Subject: Hand-operated turret punch press

Hello,

We equip repair shops and small panel builders, many of them in sheds without reliable power. They drill and file holes for switches and cable glands, which is slow and leaves poor edges. We want a hand-operated turret punch press on its own stand, and would take 200 a year.

It should keep twelve round sizes ready: 5, 7, 8, 10, 13, 14, 16, 19, 22, 25, 29 and 32 mm. Everyday work is mild steel sheet of 1.5 mm, in every size. Now and then a customer needs 8 mm holes in 6 mm plate, and will buy a separate die for that. Holes are marked with a centre punch, and lie up to 270 mm in from the sheet's edge.

One person works it, with no more than 700 N of pull. Changing size should take under 10 seconds, without tools, and must never pair a punch with the wrong die. Users regrind and replace punches and dies themselves. Expect 200 holes a day for ten years, in a dry, unheated and dusty shop.

The sheet should lie 700 to 900 mm above the floor, level with the usual benches. Keep the opening for the sheet to 13 mm or less, for the sake of fingers. The press must pass a door with 650 mm of clear width and weigh less than 350 kg with its stand, since our delivery crane lifts no more. Floors are concrete, and our fitters set M10 anchors.

We can pay up to 8,000 euros each, with a full set of tools.

Regards,
Purchasing, workshop equipment

# The design

**What the holes demand**

I take 350 MPa as the shear strength of mild steel.

- 32 mm in 1.5 mm sheet: π × 32 × 1.5 × 350 = 52.8 kN.
- 8 mm in 6 mm plate: π × 8 × 6 × 350 = 52.8 kN.

Both limits ask the same force, so I rate the ram at 59 kN. Pulling the punch out again may take a fifth of that, about 12 kN. The duty is 200 × 250 × 10 = 500,000 strokes, so the frame is a fatigue case.

The sheet opening is 11 mm. A punch must rise clear of it, enter its die by 2.6 mm, and carry a 1.2 mm centre point and up to 1 mm of shear. That makes 15.8 mm, and I choose a 17 mm stroke.

**Choices that shape the press**

| Question | Option | Result at the brief's limits |
|---|---|---|
| Ram drive | Eccentric on the lever shaft, 8.5 mm throw | Plate is met at mid-stroke: 52.8 kN × 8.5 mm = 449 N m, or 809 N at a 555 mm arm. Too heavy |
| | Rack and 12-tooth pinion, 18 mm pitch radius | 950 N m, or 1,700 N. Far too heavy |
| | **Pinion, sector and toggle link** | 252 N m, or 454 N before friction |
| Turret support | One post through both turrets | The post stands 133 mm behind the ram and stops the sheet there |
| | **A stud in each jaw** | The sheet passes between the turrets |
| Turning the turrets | Each by itself | A punch can meet the wrong die |
| | **Two chains and a rear shaft** | Both turn alike |
| Stripping | A return spring on each punch | Needs 12 kN, which the operator must also push down |
| | **The ram pulls the punch up; a ring under the turret holds the sheet** | Adds nothing to the downward pull |
| Frame | Welded plates | Bosses, lugs and chute are all cut, fitted and welded 200 times a year |
| | **One iron casting** | One pattern forms them all; this serves the price |

**From a long pull to a short stroke**

The lever turns 228°. A module 3 pinion with 12 teeth drives a sector cut to a 76-tooth pitch, which turns 228 × 12/76 = 36°. Its 37 mm crank and a 74 mm link move the ram 17.0 mm.

The toggle gains force toward the bottom. Where the punch meets 6 mm plate, 8.6 mm before the end, the ram moves 30.2 mm per radian of sector. Lever torque is then 52.8 kN × 30.2 mm × 12/76 = 252 N m. In 1.5 mm sheet the ratio is at most 25.6 mm per radian, which gives 213 N m.

The lever slides in its shaft. At its normal arm of 454 mm, sheet takes 470 N before friction. Slid out to 555 mm, it serves for plate. A 700 N pull there bends the 20 mm bar, less a 1.5 mm flat for its wing screw, with 700 × 533 / 716 = 521 MPa at the shaft, so it is quenched and tempered 42CrMo4.

The link's pins are 25 mm across in bushes 30 mm long: 59,000 / (25 × 30) = 79 MPa. That calls for hard bronze and grease.

**Twelve punches that wait their turn**

Each punch sits in a carrier with a T-shaped head. With the ram up, its slot lies level with the idle heads, so they pass through as the turret turns. A sprung wedge holds each idle carrier at that height by a 30° ramp.

Stripping pushes the upper turret up at one station: 12 kN × 133 mm = 1,600 N m on its stud. A 40 mm stud then sees 1,596,000 / 6,283 = 254 MPa, so this one is also 42CrMo4. The lower turret is spared such bending, because an anvil lies 0.04 mm under the working station. Its stud is C45.

**Keeping punch and die in line**

The die clearance is 0.15 mm a side, which suits 1.5 mm sheet. I don't ask twelve bored stations in two turrets to match that closely. Each die holder can shift 0.5 mm either way on its screws; it is centred on its lowered punch, then tightened.

One handle draws two tapered plungers from hardened bushes in the rims. They are drawn about 11 mm and enter by 8, so both clear the rims by at least 2 mm, even if one lags.

Three holder sizes, with seats of 25, 36 and 45 mm, serve all twelve dies, which keeps the tool set cheap. A die is 15 mm high in a 10 mm seat, so it lifts out within the 11 mm opening. A reground die is shimmed up. A reground punch gets a 1.5 mm ring on its collar and is pinned in a second, lower cross hole in the carrier.

**Pieces, materials and processes at 200 a year**

| Pieces | Material | Process and what it asks |
|---|---|---|
| Frame | Ductile iron GJS-600 | Sand cast on its side: parting in the middle plane, 1° draft, cored between 28 mm walls; then milled and bored |
| Turrets | Cast iron GJL-300 | Sand cast; stations and rim sockets cut in one set-up; each station's size marked by laser on both rims |
| Stripper ring | GJS-600 | Sand cast, machined |
| Sector | 42CrMo4 | Flame-cut, milled, hobbed; teeth induction-hardened |
| Link, ram | 42CrMo4 | Milled; turned, slotted, hardened and ground |
| Pinion shaft, carriers, wedges, link pins | 16MnCr5 | Turned, case-hardened, ground |
| Punches, dies | Tool steel O1 | Turned, hardened, ground; one plan for each family; size marked by laser on the punch's collar and the die's side, which regrinding spares |
| Strippers | 42CrMo4 | Turned, ground |
| Die holders | C45 | Milled, ground |
| Stand | S235 | Sawn angle, laser-cut plates, welded and bolted |
| Guard | DC01 | Laser-cut, bent, welded |

Bought parts are the needle bearings, wrapped fulcrum bushes, 083 chains, oilers, grease nipples, spring pins, keys, lever caps and fasteners.

**Building it up**

1. Bolt and tie the stand together.
2. Press bearings, bushes and oilers into the frame.
3. Load the upper turret with wedges, tools and stripper ring, leaving the working station empty, and hang it on its stud. Slide in the lower turret and fit its stud from below.
4. Fit plungers, lock handle and rear shaft; close the chains with the turrets locked.
5. Join sector, link, ram and the last tool and lower them in from the top; fit the sector's fulcrum pin, and the pin that stops the sector at both ends of its swing.
6. Add the pinion shaft, lever, guard and cover.
7. Bolt the press to its stand and centre every die.

**Check against the brief**

| Target | Verdict |
|---|---|
| Twelve sizes | Met: a punch and die each for 5, 7, 8, 10, 13, 14, 16, 19, 22, 25, 29 and 32 mm |
| 32 mm in 1.5 mm; 8 mm in 6 mm | Force met: 52.8 kN needed, 59 kN rated. Plate needs the separate, wider die |
| Pull up to 700 N | To be tested. With friction I estimate 585 N in plate at full force, with the lever slid out; at the short arm plate would exceed 700 N |
| 270 mm reach | Met: 305 mm to the nearest boss |
| Change under 10 s, without tools | Time to be tested. No tools needed: lever, lock handle and turrets are moved by hand |
| No wrong pairing | Met in turning, while the chains are on and timed. Missed when tools are refitted: the carriers fit any station, and a die any seat of its diameter. Each punch and die must be keyed to its own station. Until then punches, dies and stations carry their sizes, and the 8 mm plate die is marked 8-6; the manual must have each refitted pair tried gently without a sheet |
| Finding the mark | Met: centre point on every punch |
| Regrinding and replacing by the user | Met for dies and for replacing: shims, removable carriers. Not shown for regrinding punches: the ring and second pin hole make up for lost length, but the centre point, and the shear from 16 mm up, must be kept, and a way for users to grind round them has to be worked out |
| 500,000 strokes | To be tested. I estimate 155 MPa at the chain windows, which leaves grey iron no margin; hence ductile |
| Dusty, unheated shop | To be tested: pins and slides have no seals and rely on oil and grease |
| Sheet height 700 to 900 mm | Met: 806 mm |
| Opening up to 13 mm | Met over the dies: 11 mm. Missed beside them while no sheet covers the holders: the ring stands 11 + 5 = 16 mm above each holder, and 16 + 32 = 48 mm above the lower turret between two. The ring's screws go in before the turret is hung, so its edge needs no notches for them, which would leave 36 mm; they are 50 mm long, and their heads lie 0.5 mm inside its underside. The limit's purpose is missed: a thin finger still gets in |
| Width up to 650 mm | Met: 566 mm over the tie rods |
| Under 350 kg | Met: 278 kg |
| M10 anchors | Met: 12 mm holes in the feet |
| 8,000 euros | Not costed. Hand drive, the single casting and shared holders serve it; pieces, tools and assembly have to be priced before release |

Trade-offs that I accept, and misses that stay open:

- The press must be anchored. A 585 N pull at the upright, extended lever makes 585 × 1.66 = 970 N m about the floor, against about 278 × 9.81 × 0.3 = 818 N m from its weight.
- An 11 mm opening still admits a thin finger, the 16 mm above the holders a thicker one, and the largest punch works 6 mm inside the ring's edge. The manual must say so. Keeping fingers out is missed. A guard must do it without hiding the mark. It can't be fixed below the ring, because the rising punch lifts 1.5 mm sheet by 9.5 mm before the ring holds it. How the guard gives way to the sheet has to be worked out, and tried with thin sheet and with 6 mm plate.
- The grip comes down to sheet level, and about 65 mm below it when slid out. Large work on the lever side must be turned round, or the pull stopped early. Sparing the knuckles is missed: the grip must get a hand guard that meets the sheet before they do. The flat under the wing screw keeps the bar from turning in its shaft, so that such a guard stays below them. The guard's shape has to be worked out, because at the upright lever the operator's forearm comes from the guard's side. It has to be tried with the lever slid out too, and thrown back, where the frame is 24 mm from the bar.
- Full force in plate remains a heavy two-handed pull.
- Protection from overload is missed: nothing limits the ram's force. With the punch's edge level with the die, the ram moves 21 mm per radian of sector, so 700 N on the extended lever gives 700 × 555 × 76/12 / 21 = 117 kN before friction, twice the rating. A punch that stalls there must not be forced, nor the lever lengthened. The ram must get a shear disc that breaks before frame or drive suffers, yet well above 59 kN, since strokes of 52.8 kN would soon tire a weaker one. At 90 kN the frame would see 155 × 90 / 59 = 236 MPa, and GJS-600 yields at about 360 MPa; the drive's strength, the disc's breaking load and life, and the lever's lurch have to be worked out and tested.

Not yet in the model that follows:

- finger guard
- hand guard on the grip
- shear disc in the ram
- keying of each punch and die to its own station

All of these hold up its release.

design.py (build123d, millimetres) builds the pieces and their assembly, and ends with product, the parts list, where each made piece names the folder of its shop programs. Its other words: bodies: what moves as one, the first standing still; joins: how the copies of a body hold; joints: a tree, each at 0 in the pose drawn; after: joints that move first; holds_by: the pair that keeps a setting, or hand, or load; stops: copies that meet at the end of a range; loops: pins that close a linkage; couples: gears, screws, belts and cables; followers: pushed along until they touch; springs: their two ends; order: each copy with the way it comes from, and how far; show: about six seconds of the product at work; stands: false if it is held, hung or bolted down; mounted: what a wall, door or bench holds; comes_out: pulls right out; along: threaded on before the wire is fixed; pushed: stays until it is moved on; yearly: how many are made in a year; spec: the ratings, loads, sizes and flows of such a product; tools: tool points with their payload. Part 1 of 4:

FILE: design.py
import math

from build123d import *


# The press stands at the bottom of its stroke, turrets locked. x runs from the operator to the back.
RUN = 0.04  # play of a running fit, off the shaft
SLIP = 0.02  # play of a located fit, off the shaft
CLOSE = 0.02  # play of the guides that line up punch and die, off the shaft, which is ground to suit its bore
PRESS, BUSH_PRESS = 0.03, 0.06  # interference of press fits
CLEAR = {6: 6.6, 8: 9, 10: 11, 12: 13.5, 16: 17.5}  # ISO 273 holes
PITCHES = {5: 0.8, 6: 1, 8: 1.25, 10: 1.5, 12: 1.75, 16: 2}  # ISO 261 coarse threads
UNDERCUT_W, UNDERCUT, ROOT_R = 4, 0.6, 1  # wheel relief at a ground shoulder, and radius of a loaded one

# Stand
STAND_Z, STAND_W = 550, 400
RAIL, RAIL_T = 63, 6
LEG, LEG_T = 50, 5
FEET_X, FEET_Y = 300, 275  # the legs' outer corners on the floor
LEG_LEAN_X, LEG_LEAN_Y = 12.5, 9.5
FOOT_W, FOOT_T, FOOT_IN, ANCHOR_D = 48, 8, (6.9, 8.2), 12
LEG_CAP_W, LEG_CAP_T = 55, 16
CORNER_SCREW = 159
ROD_D, ROD_HOLE, ROD_THREAD = 16, 18, 75
LONG_ROD, LONG_ROD_Y, LONG_ROD_Z = 590, 225, 146
SHORT_ROD, SHORT_ROD_X, SHORT_ROD_Z = 566, 254, 94
BEVEL_D, BEVEL_T = 30, 5
TAPER_W, TAPER_T = 35, 7

# Axes
RAM_X, STATION_R, STATIONS = -195, 133, 12
TURRET_X = RAM_X + STATION_R
THROAT_DEPTH, SHEET_GAP = 305, 11
FULCRUM_X, FULCRUM_Z = RAM_X - 8, 1114
RAM_PIN_X = RAM_X + 3  # behind the ram's axis, so that the link's side thrust doesn't cock the ram
MODULE, PINION_TEETH, SECTOR_TEETH, SHIFT, BACKLASH = 3, 12, 76, 0.4, 0.1
GEAR_CENTRES, MESH_ANGLE = MODULE * (PINION_TEETH + SECTOR_TEETH) / 2, -4.5
PINION_X = FULCRUM_X + GEAR_CENTRES * math.cos(math.radians(MESH_ANGLE))
PINION_Z = FULCRUM_Z + GEAR_CENTRES * math.sin(math.radians(MESH_ANGLE))
LEVER_ANGLE = 39.5
LEVER_SWING = 228
SECTOR_ANGLE = MESH_ANGLE + (MESH_ANGLE + 45 - LEVER_ANGLE) * PINION_TEETH / SECTOR_TEETH  # a gap of the pinion lies 135 degrees from the lever
LOCK_X, LOCK_Z = 224, 827

# Frame
HEAD_X, FOOT_X, THROAT_X, BACK_X = -233, -212, 135, 388
JAW_LO, JAW_UP, TOP_Z = 717, 947, 1117
HEAD_Y, FOOT_Y, WALL_Y, RIB_Y = 58, 54, 100, 122  # half widths
FLARE_FROM, FLARE_TO, FLARE_BLEND = -105, 60, 35
BACK_R, HEEL_X, HEEL_Z, HEEL_R = 150, 270, 676, 45
WALL, WEB = 28, 45
TIE_X, TIE_L, TIE_T, TIE_IN = 125, 230, 26, 6  # cross webs that box in the root of each jaw
RIB_FROM, RIB_LO, RIB_UP = -122, 674, 985
RIB_SHOULDER = [(0, 1), (2, 0.97), (4, 0.83), (6, 0.55), (8.5, 0.25), (12, 0.06), (17, 0)]  # from the rib's crest to the wall: rise, share of its width
BLEND_R, EDGE_R, RIM_R, BOSS_BLEND, THROAT_R, CORE_R, DRAFT, STOCK = 3, 4, 3.5, 5, 10, 10, 1, 4
BOSS_R, BOSS_FACE_D, PINION_BOSS_Y, CHEEK_Y = 42, 94, 74, 30
TAPPED_M6 = 15
WINDOW_Y, CHEEK_Z, WINDOW_BACK_X, HEAD_FLOOR = 28.5, 1080, -160, 1016  # the link's room
GUIDE_Z0, GUIDE_Z1, COLLAR_PLAY = 952, 1026, 1  # the ram's guide reaches above its pin
COLLAR_D, COLLAR_Z = 67, 932
ANVIL_X, ANVIL_Z, ANVIL_L, ANVIL_W = -218, 718, 58, 92  # the lower turret turns just clear of the anvil, and tips onto it within its stud's play
CHUTE_Z, CHUTE_SLOPE, CHUTE_DEPTH, CHUTE_TOP_W, CHUTE_LOW_W = 603, 55, 36, 48, 40
LUGS, LUG_R, LUG_H = [(-174, 74), (163, 119)], 24, 26
LUG_SPOT_D, LUG_SEAT_H = 20, 24
LIFT_HOLE, LIFT_HOLE_D = (86, 1018), 13
CHAIN_WINDOW_W, CHAIN_WINDOWS = 30, [(717, 742), (920, 947)]
STUD_BOSS_D, STUD_PAD_D = 80, 56
LOWER_BOSS_Z, LOWER_PAD_Z, UPPER_PAD_Z, UPPER_SEAT_Z, UPPER_BOSS_Z = 660, 718, 945, 1012, 1022
LOCK_BOSS_D, LOCK_BOSS_Y, KEEPER_Y, KEEPER_SEAT, KEEPER_SPOT_D, KEEPER_SLOT, KEEPER_FLOOR = 44, 25, 45, 19.5, 11, 6.2, -1.2
OILERS = [(FULCRUM_X, 43, FULCRUM_Z), (PINION_X, 50, PINION_Z)]
OILER_D, OILER_SPOT_D, OILER_SEAT, OIL_HOLE = 6, 10, BOSS_R - 0.5, 3
NIPPLE_HOLE, NIPPLE_SPOT_D, NIPPLE_SEAT_Y = (6, 9), 12, HEAD_Y - 1.5  # DIN 71412 M6
STUD_NIPPLE_Y, STUD_NIPPLE_Z, GREASE_HOLE, GREASE_GROOVE_W = 78, 700, 5, 6
GUN_HOLE_D, DRIFT_HOLE_D = 18, 13  # in the far wall, for a grease gun and a pin punch

# Covers
COVER_W, COVER_T, COVER_Z0, COVER_Z1 = 92, 3, 980, 1084
COVER_SCREWS = [(y, z) for z in (999, 1060) for y in (-36, 36)]
GUARD_T, GUARD_Y, GUARD_FROM, GUARD_WRAP = 2, CHEEK_Y - 0.5, 224, 138
GUARD_RUNS = [(7, 46, 2), (78, -97, 10), (76, 35, 2)]  # straight, then bend angle and inside radius
GUARD_TAIL = 26
GUARD_SCREW_X, GUARD_SCREW_Y, GUARD_TAB_W, GUARD_TAB_Y = -138, 44, 36, 54

# Ram drive
LEVER_D, LEVER_L, LEVER_ARM, LEVER_Y, LEVER_FLAT = 20, 612, 454, 134, 1.5
CAP_D, CAP_L, CAP_END = 25, 38, 4
SHAFT_D, SHAFT_END_Y, SHAFT_CENTRE_D, LEVER_HOLE, LEVER_SCREW, LEVER_SCREW_L = 45, 158, 6, 20.2, 6, 16
JOURNAL_D, JOURNAL_FIT, SHAFT_NECK_Y, PINION_NEAR_Y, SHAFT_TAIL_Y, END_PLAY = 30, 0.01, 44, 24, 104, 0.2  # both journals h6
NEAR_BEARING, FAR_BEARING = (SHAFT_D, 52, 46), (JOURNAL_D, 37, 31)  # ISO 3245 HK4520 and HK3020: bore, outside, needles
BEARING_L, BEARING_SEAT_Y, NEEDLE_D, CUP_WALL, OIL_GAP = 20, 53, 2.5, 1, 0.5  # oil runs along the gap round the shaft to the needles
STOP_R, STOP_ANGLE, STOP_PIN_L, STOP_PLAY, STOP_WALL, STOP_PULLER = 80, -16, 110, 0.5, 9, (8, 15)
TAIL_THREAD, TAIL_RUN_OUT = 16, 3
FULCRUM_D, FULCRUM_BUSH_D, FULCRUM_BUSH_L, FULCRUM_CENTRE_D = 25, 28, 25, 4
SECTOR_SCREW, FLAT_W, FLAT_DEPTH = 8, 10, 1
SECTOR_W, SECTOR_HUB_R, SECTOR_SPAN, SPACER_D = 50, 26, (-9, 2), 58  # span in teeth from the mesh
CRANK, CRANK_ANGLE, CRANK_R, LINK_L, PIN_D = 37, -65, 21, 74, 25
LINK_W, LINK_SHANK, LINK_BLEND, EYE_R, EYE_BORE, LINK_GREASE_HOLE = 30, 26, 11, 19, 29, 6
FORK_PLAY, FORK_DEPTH, SECTOR_FORK, RAM_FORK = 0.4, 21, (28, 10), (26, 8)  # the forks' closed sides: distance from the pin, corner radius
RAM_D = 42
RAM_PIN_H, RAM_PIN_L, RAM_LIP, RAM_SLOT_H, RAM_SLOT_W, RAM_MOUTH = 96, 46, 5, 5, 29, 18
TRUNK_D, TRUNK_H, RAM_GROOVE_H = 56, 45, 60  # the ram's guided part
RETAINER_D, RETAINER_L, RETAINER_WALL, RETAINER_Y, RETAINER_PLAY = 4, 30, 0.8, 19, 0.3  # ISO 8752, across the ram's pin

# Turrets
LOWER_D, LOWER_Z0, LOWER_Z1, LOWER_SOCKET_Z = 328, 735, 769, 752
UPPER_D, UPPER_Z0, UPPER_Z1, UPPER_SOCKET_Z = 320, 862, 904, 884
HUB_D, HUB_Z = 105, 926
SOCKET_BUSH_D = 15
SOCKET_D, SOCKET_TAPER, SOCKET_L, SOCKET_DEPTH = 12, 10, 9, 9.5
RING_D = 310
RING_BORE, RING_PLAY, TRACK_W, TRACK_DEPTH, HUB_UNDER, SPIGOT_H = 210, 1, 45, 5, 12, 3
RING_SCREW_R, RING_SCREW_ANGLE, RING_SINK_D, RING_SEAT_H = 140, 75, 18, 10.5  # the heads close their sinks, for the sake of fingers
STRIPPER_D, STRIPPER_H, STRIPPER_LAND = 38, 8, 3  # a stripper is changed through the sheet gap
HOLDER_SCREW, RING_SCREW, SPROCKET_SCREW, STUD_BOLT = (8, 18), (10, 21), (6, 16), (16, 36)  # thread, and depth of its hole
STUD_D, STUD_HEAD_T, THRUST_T, STUD_WASHER_T = 40, 10, 3, 6
HUB_OILER_Z = 915
SPROCKET_SEAT_D, SPROCKET_PILOT, PILOT_PLAY, SPROCKET_CIRCLE = 84, 54, 0.15, 70

# Tools; the first station faces the lever side
PUNCHES, FIRST_STATION, WORKING = [5, 7, 8, 10, 13, 14, 16, 19, 22, 25, 29, 32], 270, 25
HOLDERS = {"small": (10, 25, 13), "medium": (22, 36, 26), "large": (32, 45, 35)}  # largest punch, die seat, slug hole
HOLDER_W, HOLDER_H, HOLDER_CHAMFER, EAR, EAR_R, EAR_H, EAR_BLEND = 52, 32, 6, (16, 28), 7.5, 10, 12
HOLDER_FLOAT = (CLEAR[HOLDER_SCREW[0]] - HOLDER_SCREW[0]) / 2  # each way: a die is centred on its lowered punch, and then the screws are tightened
DIE_H, DIE_PROUD = 15, 5  # a die lifts out of its seat within the sheet gap
DIE_CLEARANCE, DIE_LAND, DIE_RELIEF, DIE_SCREW, DIE_SCREW_Z = 0.3, 1.5, 1, 6, 26.5  # the clearance suits sheet of 1.2 to 2, plate takes wider dies
DIE_Z = LOWER_Z1 + HOLDER_H + DIE_PROUD
RING_Z = DIE_Z + SHEET_GAP
CARRIER_D, CARRIER_L, CARRIER_HEAD_D, CARRIER_HEAD_T, NECK_D, NECK_L = 33, 75, 30, 4, 14, 10
HEAD_FLATS, HEAD_LEAD = 23, (2, 1.2)  # the bevels lead a head into the ram's slot
SHANK_D = 16
PUNCH_L, SHANK_L, PUNCH_POINT, PUNCH_BLEND, PUNCH_COLLAR_D, PUNCH_COLLAR_T = 54, 23, 21, 5, 25, 3
CENTRE_POINT, CENTRE_LAND, SHEAR, RIDGE_W = 1.2, 0.6, 1, 4
PUNCH_PIN_D, PUNCH_PIN_L, PUNCH_PIN_WALL, PUNCH_PIN_Z, PUNCH_PIN_PLAY = 6, 30, 1.2, 12, 0.2  # ISO 8752
PUNCH_SHIM = 1.5  # a sharpened punch gets a DIN 988 ring 16 x 22 on its collar, and is pinned in the carrier's lower cross hole
RAMP_DEPTH, RAMP_ANGLE = 11.5, 30  # the carrier's ramp is longer than the stroke
WEDGE_D, WEDGE_L, WEDGE_PLAY, WEDGE_SPARE = 12, 30, 0.1, 0.5
WEDGE_SCREW, WEDGE_SCREW_Z, WEDGE_FLAT, WEDGE_SLOT_W, WEDGE_SLOT_R, WEDGE_SLOT_DEPTH = (5, 8), 21, 4, 10, 4.5, 18
WEDGE_SPRING, WEDGE_SPRING_HOLE = {"wire": 1.3, "outer": 8.4, "active_coils": 22, "free_length": 60, "fitted_length": 46}, 9  # it passes through a socket bush
WEDGE_TIP_R, WEDGE_TRAVEL = STATION_R - CARRIER_D / 2 + RAMP_DEPTH, RAMP_DEPTH + WEDGE_SPARE
WEDGE_STOP_R, WEDGE_FLOOR_R = [WEDGE_TIP_R - WEDGE_L - room for room in (WEDGE_TRAVEL, WEDGE_SPRING["fitted_length"])]

# Chains, ISO 606 083
PITCH, ROLLER, CHAIN_INNER, CHAIN_LINK_W, CHAIN_W, CHAIN_PLATE_H, CHAIN_PLATE_T, CHAIN_PIN = 12.7, 7.75, 4.88, 7.9, 12.9, 10.3, 1.3, 4.09
LOWER_CHAIN_Z, UPPER_CHAIN_Z = 727, 936
LINKS, CLIP_W, CLIP_T, CLIP_SLIT = 82, 8, 0.6, 2
TEETH, SPROCKET_T, SPROCKET_OD, TOOTH_RELIEF = 25, 4.5, 106.7, (4, 0.7)
SEAT_R, SEAT_ANGLE, FLANK_R, FLANK_ANGLE = 4, 135, 25, 15  # ISO 606 tooth gap
TIMING = 360 / TEETH  # the screws' slots let a sprocket be set by a whole tooth
SPROCKET_HUB_D, SPROCKET_L, HUB_FLANGE_T, HUB_SCREW, HUB_SCREW_Z = 45, 25, 8, 6, 17
SPROCKET_R = PITCH / 2 / math.sin(math.pi / TEETH)
CHAIN_CENTRES = (LINKS - TEETH) * PITCH / 2
REAR_X = TURRET_X + CHAIN_CENTRES
REAR_D, KEY, KEY_L, KEY_DEPTH, KEY_TOP = 20, 6, 20, 3.5, 12.8  # DIN 6885 key
BOX, BOX_FLANGE_D, BOX_FLANGE_T, BOX_TRAVEL = 32, 44, 4, 4
BRACKET_L, BRACKET_W, BRACKET_T, BRACKET_SPAN, BRACKET_FOOT, BRACKET_SCREW_Y = 68, 56, 25, 134, 16, 56
LEDGE_X, LEDGE = REAR_X - BRACKET_L / 2, 30
BOX_OFF = SPROCKET_L - SPROCKET_T / 2 + END_PLAY / 2  # from a chain's plane to its box
BRACKET_OFF = BOX_OFF + BOX_FLANGE_T + BRACKET_T / 2
CHAINS = [(LOWER_CHAIN_Z, -1), (UPPER_CHAIN_Z, 1)]  # height, and the side on which hub and box lie

# Lock
LOCK_D, LOCK_END_Y, HANDLE_Y, HANDLE_D, HANDLE_L, HANDLE_ANGLE = 20, 163, 152, 10, 115, 52
HANDLE_IN = 8  # past the shaft's axis
ECCENTRIC, ECCENTRIC_D, ECCENTRIC_L, ECCENTRIC_ANGLE, LOCK_SWING, LOCK_FACE_Y = 6.5, 6, 7, 225, 145, 3
LOCK_SPARE = 10  # the handle could turn so far past locked, so that the tapers always seat
PLUNGER_TRAVEL, SPRING_GUIDE_D = 11.5, 14  # then the spring's guide meets the sleeve
PLUNGER_D, NOSE_IN, PLUNGER_BODY, STEM_D, TAIL_SLOT, TAIL_PIN, TAIL_END = 20, 8, 35, 12, 104, 120, 127  # from the rim
TAIL_PIN_D, TAIL_PIN_L, TAIL_PIN_WALL = 4, 16, 0.8  # ISO 8752
LOCK_SPRING = {"wire": 2, "outer": 19, "active_coils": 9, "free_length": 60, "fitted_length": 45}
SLEEVE_D, SLEEVE_PITCH, SLEEVE_L, SLEEVE_HEAD, SLEEVE_AF, SLEEVE_HOLE = 24, 1.5, 14, 7, 30, 19
SLEEVE_SEAT = PLUNGER_BODY + LOCK_SPRING["fitted_length"] + SLEEVE_L
BAR_W, BAR_T, BAR_END, BAR_SLOT, BAR_PLAY = 24, 5, 10, 15, 0.1
PLUNGER_OILER_X, LOCK_OILER_Y, LOCK_OILER_SEAT = 120, 60, LOCK_BOSS_D / 2 - 1
SOCKETS = [(TURRET_X + LOWER_D / 2, LOWER_SOCKET_Z), (TURRET_X + UPPER_D / 2, UPPER_SOCKET_Z)]  # where the plungers meet the rims

# Fasteners: across flats, head or nut height
HEXAGON = {8: (13, 5.3, 6.8), 12: (18, 7.5, 10.8), 16: (24, 10, 14.8)}
NUT_COLLARS = {12: 3.6, 16: 4.8}  # ISO 7040
CAP_HEAD = {5: (8.5, 4), 6: (10, 5), 8: (13, 6), 10: (16, 8), 12: (18, 10)}
WING_SPAN, WING_H, WING_T, WING_LOBE_R, WING_BOSS = 33, 17, 3.3, 5.5, (13, 11, 8)  # DIN 316 M6
NIPPLE_L, NIPPLE_AF, NIPPLE_BODY, NIPPLE_HEAD_D = 5.5, 7, 3, 6.5  # DIN 71412 A M6
SPRING_WASHER_D, SPRING_WASHER_W, SPRING_WASHER_T, SPRING_WASHER_SPLIT = 14.8, 3, 2, 0.5  # DIN 127 B M8
SHORT_SET_L, LONG_SET_L, TENSION_SCREW_L = 8, 12, 35
CORNER_WASHER_T, LUG_WASHER_T, COVER_WASHER_T = 3, 2.5, 1.6

UP = (Align.CENTER, Align.CENTER, Align.MIN)
X, Y, Z = Vector(1, 0, 0), Vector(0, 1, 0), Vector(0, 0, 1)
SIDES = (-1, 1)


def polar(r, angle):
    return Vector(r, 0).rotate(Axis.Z, angle)


def toggle(swing):
    """The link's upper pin (x, z) and the height of its lower pin, with the lever thrown back by swing."""
    pin = Vector(FULCRUM_X, FULCRUM_Z) + polar(CRANK, SECTOR_ANGLE + CRANK_ANGLE + swing * PINION_TEETH / SECTOR_TEETH)
    return pin, pin.Y - math.sqrt(LINK_L ** 2 - (pin.X - RAM_PIN_X) ** 2)


CRANK_PIN, RAM_PIN_Z = toggle(0)
STROKE = toggle(LEVER_SWING)[1] - RAM_PIN_Z
STRIKE_Z = RAM_PIN_Z - RAM_PIN_H  # the roof of the ram's slot
CARRIER_LIFT = STROKE - (RAM_SLOT_H - CARRIER_HEAD_T) / 2  # the wedges hold idle heads level with the raised slot's middle
WEDGE_PUSH = CARRIER_LIFT * math.tan(math.radians(RAMP_ANGLE))  # the lowered carrier has pushed its wedge so far back
PRESSED_SPRING = {**WEDGE_SPRING, "fitted_length": round(WEDGE_SPRING["fitted_length"] - WEDGE_PUSH, 2)}
RAM_NIPPLE_AT = Vector(RAM_X, NIPPLE_SEAT_Y, round(STRIKE_Z + STROKE + RAM_GROOVE_H))  # feeds the groove of the raised ram
LEVER_OUT, LEVER_IN = [arm - (CAP_L - CAP_END) - SHAFT_D / 2 for arm in (LEVER_L - LEVER_ARM, LEVER_ARM)]  # the lever slides until a cap meets the shaft
STOP_AT = Vector(FULCRUM_X, FULCRUM_Z) + polar(STOP_R, STOP_ANGLE)
LINK_NIPPLE_AT = Vector((CRANK_PIN.X + RAM_PIN_X) / 2, LINK_W / 2, (CRANK_PIN.Y + RAM_PIN_Z) / 2)
STUD_NIPPLE_AT = Vector(TURRET_X, STUD_NIPPLE_Y, STUD_NIPPLE_Z)
ANVIL_TOP = LOWER_Z0 - RUN


def holder_for(punch):
    return next(name for name, sizes in HOLDERS.items() if punch <= sizes[0])


def station_angle(punch):
    return FIRST_STATION + PUNCHES.index(punch) * 360 / STATIONS


def half_section(*points):
    """The outline (r, z) of a piece that is turned about Z; a third number rounds that corner."""
    with BuildSketch(Plane.XZ, mode=Mode.PRIVATE) as section:
        with BuildLine():
            Polyline(*[point[:2] for point in points], close=True)
        make_face()
        for r, z, radius in (point for point in points if len(point) == 3):
            fillet(near(section, (r, z)), radius)
    return section.sketch


def undercut(r, shoulder, way):
    """The relief (r, z) from a shoulder to the ground seat of radius r that lies that way."""
    return [(r - UNDERCUT, shoulder, ROOT_R / 2), (r - UNDERCUT, shoulder + way * (UNDERCUT_W - 1), ROOT_R / 2), (r, shoulder + way * UNDERCUT_W)]


def grease_groove(r, z):
    """A shallow groove (r, z) that spreads grease round a journal."""
    low, high = [z + side * GREASE_GROOVE_W / 2 for side in SIDES]
    return [(r, low), (r - UNDERCUT, low + 1, ROOT_R), (r - UNDERCUT, high - 1, ROOT_R), (r, high)]


def centre_hole(d, end, way):
    """A 60 degree centre (r, z), from its point to its mouth in the end that faces that way."""
    return [(0, end - way * d / 2 / math.tan(math.radians(30))), (d / 2, end)]


def boss(at, along, d, length, mode=Mode.ADD):
    with Locations(Plane(at, z_dir=along)):
        Cylinder(d / 2, length, align=UP, mode=mode)


def drill(at, along, d, depth):
    boss(at, along, d, depth, Mode.SUBTRACT)


def end_edges(part):
    """The outer edges of the lowest and highest face."""
    faces = part.faces().sort_by(Axis.Z)
    return faces[0].outer_wire().edges() + faces[-1].outer_wire().edges()


def near(sketch, *points):
    return [sketch.vertices().sort_by_distance(tuple(Vector(p)))[0] for p in points]


def wrapped(*circles):
    """The outline drawn taut round circles (centre, radius), which are given anticlockwise."""
    normals = []
    for (a, ra), (b, rb) in zip(circles, circles[1:] + circles[:1]):
        normals.append((b - a).normalized().rotate(Axis.Z, -math.degrees(math.acos((ra - rb) / (b - a).length))))
    with BuildSketch(mode=Mode.PRIVATE) as outline:
        with BuildLine():
            for k, ((a, ra), (b, rb)) in enumerate(zip(circles, circles[1:] + circles[:1])):
                if ra:
                    TangentArc(a + normals[k - 1] * ra, a + normals[k] * ra, tangent=normals[k - 1].rotate(Axis.Z, 90))
                Line(a + normals[k] * ra, b + normals[k] * rb)
        make_face()
    return outline.sketch


# ---------------------------------------------------------------- frame

HEAD_PLAN = [(HEAD_X - BOSS_R, HEAD_Y), (FLARE_FROM, HEAD_Y), (FLARE_TO, WALL_Y)]
FOOT_PLAN = [(FOOT_X - 2, FOOT_Y), (FLARE_TO, WALL_Y)]
HEAD_RIB_PLAN = [(HEAD_X - BOSS_R, HEAD_Y), (RIB_FROM, HEAD_Y), (FLARE_TO, RIB_Y)]
FOOT_RIB_PLAN = [(FOOT_X - 2, FOOT_Y), (FLARE_TO, RIB_Y)]
WEB_X, WEB_LO, WEB_UP = THROAT_X + WEB, JAW_LO - WEB, JAW_UP + WEB
CAST_SOLE, MOUTH_X = STAND_Z - STOCK, RAM_X + THROAT_DEPTH
STUD_PADS = [(JAW_LO, LOWER_PAD_Z, 1), (JAW_UP, UPPER_PAD_Z, -1)]
LEDGE_Z = [z + way * BRACKET_OFF for z, way in CHAINS]
FRAME_NIPPLES = [(RAM_NIPPLE_AT, NIPPLE_SPOT_D), (STUD_NIPPLE_AT, GUN_HOLE_D)]  # seat, and its counterbore
ACCESS_HOLES = [(Vector(round(LINK_NIPPLE_AT.X), HEAD_Y, round(LINK_NIPPLE_AT.Z)), GUN_HOLE_D),
                *[(Vector(rim + TAIL_PIN, WALL_Y, z), DRIFT_HOLE_D) for rim, z in SOCKETS]]  # in line with the link's nipple and the bar pins
LUG_HOLES = [Vector(x, side * y, STAND_Z) for x, y in LUGS for side in SIDES]
HEAD_OILERS = [(Vector(x, side * y, z + OILER_SEAT), Z) for x, y, z in OILERS for side in SIDES]  # seat, and the way out
LOCK_OILERS = [*[(Vector(PLUNGER_OILER_X, LOCK_OILER_SEAT, z), Y) for _, z in SOCKETS], (Vector(LOCK_X + LOCK_OILER_SEAT, -LOCK_OILER_Y, LOCK_Z), X)]


def plan(z, *points):
    """A plan at height z, alike on both sides, through (x, half width); its kinks are blended."""
    with BuildSketch(Plane.XY.offset(z), mode=Mode.PRIVATE) as outline:
        with BuildLine():
            for side in SIDES:
                row = [Vector(x, side * y) for x, y in points][::-side]
                start = row[0]
                for before, kink, after in zip(row, row[1:], row[2:]):
                    blend = FLARE_BLEND if kink.X < THROAT_X else BOSS_BLEND
                    a, b = [kink + (other - kink).normalized() * blend for other in (before, after)]
                    Line(start, a)
                    start = Bezier(a, kink, b) @ 1
                Polyline(start, row[-1], (row[-1].X, -row[-1].Y))
        make_face()
    return outline.sketch


def rib_plan(z, wall, rib, share):
    """The plan where the rib round the throat has that share of its full width."""
    wall = [*wall, (WEB_X, WALL_Y), (WEB_X + 3 * EDGE_R, WALL_Y), (WEB_X + WALL, WALL_Y)]
    rib = [*rib, (WEB_X, RIB_Y), (WEB_X + EDGE_R, WALL_Y), (WEB_X + WALL, WALL_Y)]
    return plan(z, *[(xw + (xr - xw) * share, yw + (yr - yw) * share) for (xw, yw), (xr, yr) in zip(wall, rib)])


def flank_edges(part):
    """The edges between the faces that look sideways and those that run across."""
    across = [face for face in part.faces() if face.bounding_box().min.Y < 1 and face.bounding_box().max.Y > -1]
    edges = [edge for face in across for edge in face.edges()]
    return ShapeList(edge for edge in edges if edges.count(edge) == 1)


def frame_side():
    """The frame's outline from the side, before its sole is milled, and the fulcrum's boss."""
    rise = BOSS_R / 2
    feet = [Vector(PINION_X - side * (BOSS_R + 1), TOP_Z) for side in SIDES]  # where the top blends into the pinion bosses
    top = [feet[0], feet[0] + (-rise, rise), feet[1] + (rise, rise), feet[1], (HEAD_X, TOP_Z)]
    with BuildSketch(Plane.XZ, mode=Mode.PRIVATE) as side:
        Polygon((FOOT_X, CAST_SOLE), (HEEL_X, CAST_SOLE), (BACK_X, HEEL_Z), (BACK_X, TOP_Z), *top, (HEAD_X, JAW_UP - WEB),
                (THROAT_X - EDGE_R, JAW_UP - WEB), (THROAT_X - EDGE_R, JAW_LO + WEB), (FOOT_X, JAW_LO + WEB), align=None)
        fillet(near(side, (BACK_X, TOP_Z)), BACK_R)
        fillet(near(side, *feet), 2 * EDGE_R)
        fillet(near(side, (HEEL_X, CAST_SOLE), (BACK_X, HEEL_Z)), HEEL_R)
    with BuildSketch(Plane.XZ, mode=Mode.PRIVATE) as eye:
        with Locations(Location((FULCRUM_X, FULCRUM_Z), -90)):
            Circle(BOSS_R)
    return [side.sketch, eye.sketch]


def frame_walls(outline):
    """The frame's outside within that outline, with the rib, which dies into the walls toward the front."""
    middle, bottom, top = (JAW_LO + JAW_UP) / 2, STAND_Z - WALL, TOP_Z + 2 * BOSS_R
    with BuildPart(mode=Mode.PRIVATE) as blended:
        add(outline)
        fillet(blended.edges().sort_by_distance((FULCRUM_X + BOSS_R, 0, TOP_Z))[0], BOSS_BLEND)
    with BuildPart() as walls:
        for wall, rib, crest, end, way in ((FOOT_PLAN, FOOT_RIB_PLAN, RIB_LO, bottom, -1), (HEAD_PLAN, HEAD_RIB_PLAN, RIB_UP, top, 1)):
            root = crest + way * RIB_SHOULDER[-1][0]
            extrude(rib_plan(middle, wall, rib, 1), amount=abs(crest - middle), dir=Z * way)
            loft([rib_plan(crest + way * rise, wall, rib, share) for rise, share in RIB_SHOULDER])
            extrude(plan(root, *wall, (WEB_X + WALL, WALL_Y)), amount=abs(end - root), dir=Z * way)
        extrude(plan(bottom, (WEB_X + WALL, WALL_Y), (BACK_X + WALL, WALL_Y)), amount=top - bottom, dir=Z)
        add(blended.part, mode=Mode.INTERSECT)
        fillet(flank_edges(walls).filter_by(lambda e: abs(e.center().Z - middle) > JAW_UP - WEB - middle + EDGE_R or e.center().X > WEB_X), RIM_R)
        add(frame_throat(), mode=Mode.SUBTRACT)
        fillet(walls.edges(Select.NEW), RIM_R - 0.5)
    return walls.part


def frame_throat():
    """The throat, with draft from the parting in the middle plane."""
    with BuildPart() as throat:
        with BuildSketch(Plane.XZ):
            with Locations((HEAD_X, (JAW_LO + JAW_UP) / 2)):
                Rectangle(2 * (THROAT_X - HEAD_X), JAW_UP - JAW_LO)
        extrude(amount=RIB_Y + 1)
        draft(throat.faces().filter_by(Axis.Y, reverse=True), Plane.XZ, -DRAFT)
        fillet(throat.edges().filter_by(Axis.Y, tolerance=3), THROAT_R)
        mirror(about=Plane.XZ)
    return throat.part


def cast_boss(root, along, d, height, blend=BOSS_BLEND):
    """A boss that stands on a wall at root; its blend runs out just under the wall's drafted skin."""
    r, skirt = d / 2, d / 2 + blend + 0.1
    sunk = (skirt + blend) * math.tan(math.radians(DRAFT))
    with BuildPart(mode=Mode.PRIVATE) as piece:
        revolve(half_section((0, -blend), (skirt, -blend), (skirt, -sunk), (r, -sunk, blend), (r, height), (0, height)), Axis.Z)
    return Plane(root, z_dir=along) * piece.part


def throat_bosses(stock=0):
    """The ram's collar, the studs' pads as cast, and the mouths of the plunger guides."""
    return [cast_boss((RAM_X, 0, JAW_UP), -Z, COLLAR_D, JAW_UP - COLLAR_Z + stock, BLEND_R),
            *[cast_boss((TURRET_X, 0, jaw), Z * way, STUD_PAD_D, abs(z - jaw) + STOCK, BLEND_R) for jaw, z, way in STUD_PADS],
            *[cast_boss((THROAT_X, 0, z), -X, LOCK_BOSS_D, THROAT_X - MOUTH_X + stock) for _, z in SOCKETS]]


def anvil_blend():
    """The blend from the lower jaw to the sides and back of the anvil."""
    root = JAW_LO - (ANVIL_W / 2 + 2 * BLEND_R) * math.tan(math.radians(DRAFT))
    with BuildPart(mode=Mode.PRIVATE) as blend:
        for grown, height in ((BLEND_R + 0.2, -BLEND_R), (-0.2, 2 * BLEND_R)):
            with BuildSketch(Plane((ANVIL_X + ANVIL_L / 2, 0, root))):
                RectangleRounded(ANVIL_L + 2 * grown, ANVIL_W + 2 * grown, EDGE_R + grown)
            extrude(amount=height)
        fillet(blend.edges().filter_by_position(Axis.Z, root, root).filter_by(lambda e: e in blend.edges(Select.LAST)), BLEND_R)
        split(bisect_by=Plane.YZ.offset(FOOT_X + EDGE_R + 1))
    return blend.part


def frame_room():  # the cored room between the walls, open to top, back and bottom
    bottom, back, top, inner_y = STAND_Z - WEB, BACK_X + WEB, TOP_Z + 2 * BOSS_R, WALL_Y - WALL
    knee = (FOOT_X + WALL, CHUTE_Z - WALL / 2)
    hip = (knee[0] + (WEB_LO - knee[1]) / math.tan(math.radians(CHUTE_SLOPE)), WEB_LO)
    floor = [(WINDOW_BACK_X, HEAD_FLOOR), (TURRET_X + WEB, HEAD_FLOOR), (TURRET_X + 2 * WEB, WEB_UP), (WEB_X, WEB_UP), (WEB_X, WEB_LO), hip, knee]
    with BuildPart() as room:
        extrude(plan(bottom, (FOOT_X, FOOT_Y - WALL), (FLARE_TO, inner_y), (back, inner_y)), amount=LOCK_Z - bottom)
        extrude(plan(LOCK_Z, (HEAD_X, CHEEK_Y), (FLARE_FROM, CHEEK_Y), (FLARE_TO, inner_y), (back, inner_y)), amount=top - LOCK_Z)
        with BuildSketch(Plane.XZ) as side:
            Polygon((knee[0], bottom), (back, bottom), (back, top), (WINDOW_BACK_X, top), *floor, align=None)
            fillet(near(side, *floor), WALL)
        extrude(amount=RIB_Y, both=True, mode=Mode.INTERSECT)
        fillet(flank_edges(room), CORE_R)

        # Windows for link and chains
        with BuildSketch(Plane.YZ.offset(HEAD_X)):
            with Locations((0, GUIDE_Z1 + STOCK)):
                RectangleRounded(2 * (WINDOW_Y - STOCK), top - GUIDE_Z1 - STOCK, BLEND_R, align=UP[1:])
        extrude(amount=WINDOW_BACK_X + WEB - HEAD_X, both=True)
        with BuildSketch(Plane.YZ.offset(THROAT_X - THROAT_R)):
            for z0, z1 in CHAIN_WINDOWS:
                with Locations(*[(side * SPROCKET_R, (z0 + z1) / 2) for side in SIDES]):
                    RectangleRounded(CHAIN_WINDOW_W, z1 - z0, CORE_R)
        extrude(amount=WEB + WALL)

        # Bosses for pinion, studs, lock plungers and lock shaft; ledges for the rear shaft's brackets; cross webs
        for side in SIDES:
            with Locations(Plane((PINION_X, side * (CHEEK_Y - BLEND_R), PINION_Z), x_dir=-Z, z_dir=Y * side)):
                Cylinder(BOSS_R, PINION_BOSS_Y, align=UP, mode=Mode.SUBTRACT)
            over_wall = room.part.split(Plane.XY.offset(TOP_Z - 1))
            fillet(room.edges(Select.NEW), BLEND_R)
            add(over_wall)
        add([cast_boss((TURRET_X, 0, WEB_LO), -Z, STUD_BOSS_D, WEB_LO - LOWER_BOSS_Z), cast_boss((TURRET_X, 0, HEAD_FLOOR), Z, STUD_PAD_D, UPPER_BOSS_Z - HEAD_FLOOR),
             *[cast_boss((WEB_X, 0, z), X, LOCK_BOSS_D, rim + SLEEVE_SEAT - WEB_X) for rim, z in SOCKETS]], mode=Mode.SUBTRACT)
        with BuildSketch(Plane.XZ.offset(LOCK_BOSS_Y)):
            with Locations((LOCK_X - WEB / 2, LOCK_Z)):
                SlotCenterToCenter(WEB, LOCK_BOSS_D)
        extrude(amount=WALL_Y - LOCK_BOSS_Y, mode=Mode.SUBTRACT)
        fillet(room.edges(Select.NEW), BLEND_R)
        for side in SIDES:
            with BuildSketch(Plane.XZ.offset(-side * WALL_Y)):
                with Locations(*[(LEDGE_X + (STOCK - LEDGE) / 2, z) for z in LEDGE_Z]):
                    RectangleRounded(LEDGE + STOCK, BRACKET_T + 2 * EDGE_R, BLEND_R)
            extrude(amount=side * (WALL + LEDGE), mode=Mode.SUBTRACT)
            fillet(room.edges(Select.NEW), BLEND_R)
        with BuildSketch(Plane.XZ):
            with Locations((TIE_X, STAND_Z + TIE_IN + TIE_T / 2), (TIE_X, TOP_Z - TIE_IN - TIE_T / 2)):
                SlotOverall(TIE_L, TIE_T)
        extrude(amount=WALL_Y, both=True, mode=Mode.SUBTRACT)
        fillet(room.edges(Select.NEW), BLEND_R)
    return room.part


def frame_chute():
    """Its slope runs on past the front face, so that the casting has no lip to catch a slug."""
    with BuildPart() as chute:
        with BuildSketch(Plane.YZ.offset(FOOT_X)):
            Polygon((-CHUTE_LOW_W / 2, CHUTE_Z - STOCK), (CHUTE_LOW_W / 2, CHUTE_Z - STOCK), (CHUTE_TOP_W / 2, ANVIL_Z), (-CHUTE_TOP_W / 2, ANVIL_Z), align=None)
        extrude(amount=CHUTE_DEPTH, both=True)
        split(bisect_by=Plane((FOOT_X, 0, CHUTE_Z), z_dir=Z.rotate(Axis.Y, -CHUTE_SLOPE)))
        fillet(chute.edges().filter_by(lambda e: e.center().X > FOOT_X - CHUTE_DEPTH + 1 and e.center().Z > CHUTE_Z + 1), RIM_R)
    return chute.part


def frame_lug():
    with BuildPart() as lug:
        with BuildSketch():
            SlotCenterToCenter(WALL, 2 * LUG_R, rotation=90)
        extrude(amount=LUG_H)
        fillet(lug.edges().group_by(Axis.Z)[-1], 2)
    return lug.part


def make_frame():
    with BuildPart() as outline:
        for sketch in frame_side():
            extrude(sketch, amount=RIB_Y + WALL, both=True)
    with BuildPart() as frame:
        add(frame_walls(outline.part))
        split(bisect_by=Plane.XY.offset(STAND_Z))

        # Lugs and pinion bosses, blended into the walls
        for side in SIDES:
            for x, y in LUGS:
                with Locations((x, side * (y - WALL / 2), STAND_Z)):
                    add(frame_lug())
                fillet(frame.edges(Select.NEW).filter_by(lambda e: e.center().Z > STAND_Z + 1), RIM_R)
            with Locations(Plane((PINION_X, side * CHEEK_Y, PINION_Z), x_dir=-Z, z_dir=Y * side)):
                Cylinder(BOSS_R, PINION_BOSS_Y - CHEEK_Y, align=UP)
            fillet(frame.edges(Select.NEW).filter_by(lambda e: e.center().X < PINION_X - BOSS_R / 4 and abs(e.center().Y) > CHEEK_Y + 1), BOSS_BLEND)

        # In the throat: anvil, ram collar, stud pads and the mouths of the plunger guides
        for x, z in ((ANVIL_X, ANVIL_Z), (FOOT_X, JAW_LO - 2 * EDGE_R)):
            with BuildSketch(Plane.XY.offset(z)):
                with Locations((x, 0)):
                    RectangleRounded(ANVIL_X + ANVIL_L - x, ANVIL_W, EDGE_R, align=(Align.MIN, Align.CENTER))
            extrude(amount=ANVIL_TOP - z)
        add([anvil_blend(), *throat_bosses()])
        for _, z, way in STUD_PADS:
            drill((TURRET_X, 0, z), Z * way, STUD_BOSS_D, STOCK)
        add([frame_room(), frame_chute()], mode=Mode.SUBTRACT)

        # Holes for lug screws, lifting bar and slugs
        for at in LUG_HOLES:
            drill(at, Z, CLEAR[12], LUG_H)
        for at in LUG_HOLES[:2]:
            drill(at + Z * LUG_SEAT_H, Z, LUG_SPOT_D, STOCK)
        with Locations(*[at + Vector(0, side * (LUG_R - LUG_SPOT_D / 2), LUG_SEAT_H) for at, side in zip(LUG_HOLES[2:], SIDES)]):
            Box(2 * LUG_R, 2 * LUG_R, STOCK, align=UP, mode=Mode.SUBTRACT)  # under the rib, the screws' seats are milled from the side
        drill((LIFT_HOLE[0], -WALL_Y, LIFT_HOLE[1]), Y, LIFT_HOLE_D, 2 * WALL_Y)
        drill((RAM_X, 0, LOWER_Z0), -Z, HOLDERS["large"][2], LOWER_Z0 - ANVIL_Z + RIM_R)

        # Head: cheeks, ram guide, seats of bushes and bearings, and screws
        with Locations((HEAD_X, 0, CHEEK_Z)):
            Box(2 * (WINDOW_BACK_X + WALL - HEAD_X), 2 * CHEEK_Y, TOP_Z + BOSS_R - CHEEK_Z, align=UP, mode=Mode.SUBTRACT)
        with Locations((PINION_X, 0, PINION_Z - BOSS_FACE_D / 2)):
            Box(BOSS_FACE_D, 2 * CHEEK_Y, BOSS_FACE_D, align=UP, mode=Mode.SUBTRACT)
        with Locations((HEAD_X, 0, GUIDE_Z1)):
            Box(2 * (FLARE_FROM - HEAD_X), 2 * WINDOW_Y, CHEEK_Z - GUIDE_Z1, align=UP, mode=Mode.SUBTRACT)
        drill((RAM_X, 0, GUIDE_Z0), Z, TRUNK_D, GUIDE_Z1 - GUIDE_Z0)
        drill((RAM_X, 0, COLLAR_Z), Z, RAM_D + COLLAR_PLAY, GUIDE_Z0 - COLLAR_Z)
        drill((FULCRUM_X, -HEAD_Y, FULCRUM_Z), Y, FULCRUM_BUSH_D, 2 * HEAD_Y)  # H7 for ISO 3547 bushes
        for side, (bore, d, _) in zip(SIDES, (NEAR_BEARING, FAR_BEARING)):
            drill((PINION_X, side * PINION_BOSS_Y, PINION_Z), Y * side, BOSS_FACE_D, WALL)
            drill((PINION_X, 0, PINION_Z), Y * side, bore + 2 * OIL_GAP, BEARING_SEAT_Y)
            drill((PINION_X, side * BEARING_SEAT_Y, PINION_Z), Y * side, d, PINION_BOSS_Y - BEARING_SEAT_Y)  # N6 for ISO 3245 drawn cups
        drill((STOP_AT.X, HEAD_Y, STOP_AT.Y), -Y, PIN_D, STOP_PIN_L + 1)  # blind in the near cheek
        drill((STOP_AT.X, HEAD_Y, STOP_AT.Y), Y, PIN_D, BOSS_BLEND)
        for side in SIDES:
            drill((GUARD_SCREW_X, side * GUARD_SCREW_Y, TOP_Z), -Z, 6, TAPPED_M6)
        for y, z in COVER_SCREWS:
            drill((HEAD_X, y, z), X, 6, TAPPED_M6)

        # Stud seats, bored in line
        drill((TURRET_X, 0, LOWER_BOSS_Z), Z, STUD_D, UPPER_SEAT_Z - LOWER_BOSS_Z)
        drill((TURRET_X, 0, UPPER_SEAT_Z), Z, CLEAR[STUD_BOLT[0]], UPPER_BOSS_Z - UPPER_SEAT_Z)

        # In the far wall: grease ways to the ram and the lower stud, and access holes
        for seat, spot in FRAME_NIPPLES:
            drill(seat, Y, spot, WALL)
            drill(seat, -Y, *NIPPLE_HOLE)
            drill(seat, -Y, GREASE_HOLE, seat.Y)
        for at, d in ACCESS_HOLES:
            drill(at, -Y, d, WALL + STOCK)

        # Guides of the lock plungers, bearing of the lock shaft, and bracket screws
        for rim, z in SOCKETS:
            drill((MOUTH_X, 0, z), X, PLUNGER_D, rim + SLEEVE_SEAT - MOUTH_X)
            drill((rim + SLEEVE_SEAT, 0, z), -X, SLEEVE_D, SLEEVE_HOLE)
        drill((LOCK_X, 0, LOCK_Z), -Y, LOCK_D, WALL_Y)
        drill((LOCK_X + KEEPER_SEAT, -KEEPER_Y, LOCK_Z), X, KEEPER_SPOT_D, EDGE_R)
        drill((LOCK_X, -KEEPER_Y, LOCK_Z), X, 6, KEEPER_SEAT)
        for z in LEDGE_Z:
            with Locations((LEDGE_X + STOCK, 0, z)):
                Box(2 * STOCK, 2 * (WALL_Y - WALL), 2 * LEDGE, mode=Mode.SUBTRACT)
            for side in SIDES:
                drill((LEDGE_X, side * BRACKET_SCREW_Y, z), -X, 10, LEDGE)

        # Oil ways to the head's bushes and bearings
        for oilers, depth in ((HEAD_OILERS, OILER_SEAT), (LOCK_OILERS, LOCK_OILER_SEAT)):
            for seat, out in oilers:
                drill(seat, out, OILER_SPOT_D, STOCK)
                drill(seat, -out, OILER_D, OILER_D + 2)
                drill(seat, -out, OIL_HOLE, depth)
    return frame.part


# ---------------------------------------------------------------- covers

def make_front_cover():
    with BuildPart() as cover:
        with BuildSketch():
            RectangleRounded(COVER_W, COVER_Z1 - COVER_Z0, EDGE_R, align=(Align.CENTER, Align.MIN))
            with Locations(*[(y, z - COVER_Z0) for y, z in COVER_SCREWS]):
                Circle(CLEAR[6] / 2, mode=Mode.SUBTRACT)
        extrude(amount=COVER_T)
    return cover.part


def guard_line(inset):
    """The hood's section about the fulcrum, inset from its outer face."""
    with BuildLine(mode=Mode.PRIVATE) as line:
        last = JernArc(polar(BOSS_R - inset, GUARD_FROM), polar(1, GUARD_FROM - 90), BOSS_R - inset, -GUARD_WRAP)
        for length, angle, radius in GUARD_RUNS:
            last = Line(last @ 1, last @ 1 + (last % 1) * length)
            last = JernArc(last @ 1, last % 1, radius + (inset if angle > 0 else GUARD_T - inset), angle)
        last = Line(last @ 1, last @ 1 + (last % 1) * GUARD_TAIL)
    return line.line, polar(BOSS_R - inset, GUARD_FROM), last @ 1


def make_guard_hood():
    outer, inner = guard_line(0), guard_line(GUARD_T)
    with BuildPart() as hood:
        with BuildSketch():
            with BuildLine():
                add([outer[0], inner[0]])
                Line(outer[1], inner[1])
                Line(outer[2], inner[2])
            make_face()
        extrude(amount=GUARD_Y, both=True)
    return hood.part


def make_guard_side_near():
    line, start, end = guard_line(GUARD_T)
    sole, tab_x = TOP_Z - FULCRUM_Z, GUARD_SCREW_X - FULCRUM_X
    with BuildPart() as side:
        with BuildSketch(Plane.XY.offset(GUARD_Y - GUARD_T)):
            with BuildLine():
                add(line)
                Polyline(end, (end.X, start.Y), start)
            make_face()
            split(bisect_by=Plane((0, sole + 3 * GUARD_T), z_dir=Y))
            Circle(SPACER_D / 2 + 1, mode=Mode.SUBTRACT)  # round the spacer
            with Locations(polar(GEAR_CENTRES, MESH_ANGLE)):
                Circle(SECTOR_HUB_R, mode=Mode.SUBTRACT)  # round the pinion
        extrude(amount=GUARD_T, dir=Z)
        with BuildSketch(Plane.YZ.offset(tab_x)) as tab:
            Polygon((sole, GUARD_Y - GUARD_T), (sole + 3 * GUARD_T, GUARD_Y - GUARD_T), (sole + 3 * GUARD_T, GUARD_Y),
                    (sole + GUARD_T, GUARD_Y), (sole + GUARD_T, GUARD_TAB_Y), (sole, GUARD_TAB_Y), align=None)
            fillet(near(tab, (sole, GUARD_Y - GUARD_T)), 2 * GUARD_T)
            fillet(near(tab, (sole + GUARD_T, GUARD_Y)), GUARD_T)
        extrude(amount=GUARD_TAB_W / 2, both=True)
        drill((tab_x, sole, GUARD_SCREW_Y), Y, CLEAR[6], GUARD_T)
    return side.part


def make_guard_side_far():
    with BuildPart() as side:
        mirror(make_guard_side_near(), about=Plane.XY)
    return side.part


# ---------------------------------------------------------------- stand

LEG_AXIS = Vector(math.tan(math.radians(LEG_LEAN_X)), math.tan(math.radians(LEG_LEAN_Y)), 1)
LEG_PLANE = Plane((-FEET_X, -FEET_Y, 0), x_dir=X.rotate(Axis.Y, LEG_LEAN_X), z_dir=LEG_AXIS)  # the front leg on the lever side
LEG_TOP_Z = STAND_Z - RAIL_T - LEG_CAP_T
LEG_CAP_AT = Vector(-CORNER_SCREW, -CORNER_SCREW, LEG_TOP_Z)
RODS = {"long": (Axis((0, -LONG_ROD_Y, LONG_ROD_Z), X), LEG_PLANE.x_dir), "short": (Axis((-SHORT_ROD_X, 0, SHORT_ROD_Z), Y), LEG_PLANE.y_dir)}


def rod_seat(rod, depth):
    """Where a tie rod's axis lies so deep in that leg's flange."""
    axis, normal = RODS[rod]
    return axis.position + axis.direction * (((LEG_PLANE.origin - axis.position).dot(normal) + depth) / axis.direction.dot(normal))

def angle_section(leg, wall):  # square toes and root
    with BuildSketch(mode=Mode.PRIVATE) as section:
        Polygon((0, 0), (leg, 0), (leg, wall), (wall, wall), (wall, leg), (0, leg), align=None)
    return section.sketch


def make_side_rail():
    """Along Z, heel on the axis, both ends mitred; the flange along X is the stand's top."""
    with BuildPart() as rail:
        extrude(angle_section(RAIL, RAIL_T), amount=STAND_W / 2, both=True)
        for side in SIDES:
            split(bisect_by=Plane((0, 0, side * STAND_W / 2), z_dir=-X - Z * side))
            drill((STAND_W / 2 - CORNER_SCREW, 0, side * CORNER_SCREW), Y, CLEAR[12], RAIL_T)  # drilled through the welded corner
    return rail.part


def end_rail(x, y):
    with BuildPart() as rail:
        add(make_side_rail())
        for side in SIDES:
            drill((STAND_W / 2 - abs(x), 0, side * y), Y, CLEAR[12], RAIL_T)
    return rail.part


def make_front_rail():
    return end_rail(*LUGS[0])


def make_rear_rail():
    return end_rail(*LUGS[1])


def make_leg_right():
    with BuildPart() as leg:
        extrude(angle_section(LEG, LEG_T), amount=STAND_Z + LEG)
        level = LEG_PLANE.to_local_coords(LEG_PLANE.origin + Z)
        split(bisect_by=Plane((0, 0, 0), z_dir=level))
        split(bisect_by=Plane(level * LEG_TOP_Z, z_dir=level), keep=Keep.BOTTOM)
        for rod, along in (("long", X), ("short", Y)):
            drill(LEG_PLANE.to_local_coords(rod_seat(rod, LEG_T / 2)) - along * LEG_T, along, ROD_HOLE, 2 * LEG_T)
    return leg.part


def make_leg_left():
    with BuildPart() as leg:
        mirror(make_leg_right(), about=Plane((0, 0, 0), z_dir=X - Y))
    return leg.part


def make_foot():
    with BuildPart() as foot:
        with BuildSketch():
            RectangleRounded(FOOT_W, FOOT_W, 1)
            Circle(ANCHOR_D / 2, mode=Mode.SUBTRACT)  # for an M10 floor anchor
        extrude(amount=FOOT_T)
    return foot.part


def make_leg_cap():
    with BuildPart() as cap:
        with BuildSketch():
            RectangleRounded(LEG_CAP_W, LEG_CAP_W, 2)
        extrude(amount=LEG_CAP_T)
        drill((0, 0, 0), Z, 12, LEG_CAP_T)
    return cap.part


def pin(d, length, lead=1):
    """A round bar about its middle, with both ends chamfered."""
    with BuildPart() as bar:
        Cylinder(d / 2, length)
        chamfer(end_edges(bar), lead)
    return bar.part


def make_long_tie_rod():
    return pin(ROD_D, LONG_ROD, 1.5)


def make_short_tie_rod():
    return pin(ROD_D, SHORT_ROD, 1.5)


def bevel_washer(rod):
    """Squares a nut's seat on the leaning leg; thinnest toward +X."""
    axis, normal = RODS[rod]
    with BuildPart() as washer:
        Cylinder(BEVEL_D / 2, 2 * BEVEL_T, align=UP)
        drill((0, 0, 0), Z, ROD_HOLE, 2 * BEVEL_T)
        split(bisect_by=Plane((0, 0, BEVEL_T), z_dir=Z.rotate(Axis.Y, axis.direction.get_angle(normal))), keep=Keep.BOTTOM)
    return washer.part


def make_long_rod_washer():
    return bevel_washer("long")


def make_short_rod_washer():
    return bevel_washer("short")


def taper_plane(rod):
    """The middle plane of the taper plate inside that leg, with its origin on the tie rod; -X points at the other flange."""
    axis, normal = RODS[rod]
    middle, across = (axis.direction + normal).normalized(), LEG_PLANE.x_dir + LEG_PLANE.y_dir - normal
    return Plane(rod_seat(rod, LEG_T + TAPER_T / 2), x_dir=across - middle * across.dot(middle), z_dir=middle)


def taper_sizes(rod):
    """The x of the plate's middle, and the normals of its faces toward leg and nut."""
    plane, normal = taper_plane(rod), RODS[rod][1]
    gauge = (plane.origin - LEG_PLANE.origin).dot(LEG_PLANE.x_dir + LEG_PLANE.y_dir - normal)
    slant = plane.to_local_coords(plane.origin + normal)
    return round(TAPER_W / 2 + LEG_T + RUN - gauge, 1), [slant, Vector(-slant.X, -slant.Y, slant.Z)]


def taper_plate(rod):
    """Squares the inner nut's seat. Its edge lies against the leg's other flange, which keeps it from turning with the nut; turned over, it fits the other hand."""
    middle, slants = taper_sizes(rod)
    with BuildPart() as plate:
        with Locations((middle, 0)):
            Box(TAPER_W, TAPER_W, 2 * TAPER_T)
        for side, slant in zip(SIDES, slants):
            split(bisect_by=Plane(slant * side * TAPER_T / 2, z_dir=-slant * side))
        drill((0, 0, -TAPER_T), Z, ROD_HOLE, 2 * TAPER_T)
    return plate.part


def make_long_rod_plate():
    return taper_plate("long")


def make_short_rod_plate():
    return taper_plate("short")


# ---------------------------------------------------------------- ram drive (drawn in XY, Z toward the lever side)

def ring(bore, d, length, lead=0):
    with BuildPart() as piece:
        Cylinder(d / 2, length, align=UP)
        drill((0, 0, 0), Z, bore, length)
        if lead:
            chamfer(piece.edges().filter_by(GeomType.CIRCLE), lead)
    return piece.part


def tip_radius(teeth, shift):
    return MODULE * (teeth / 2 + 1 + shift)
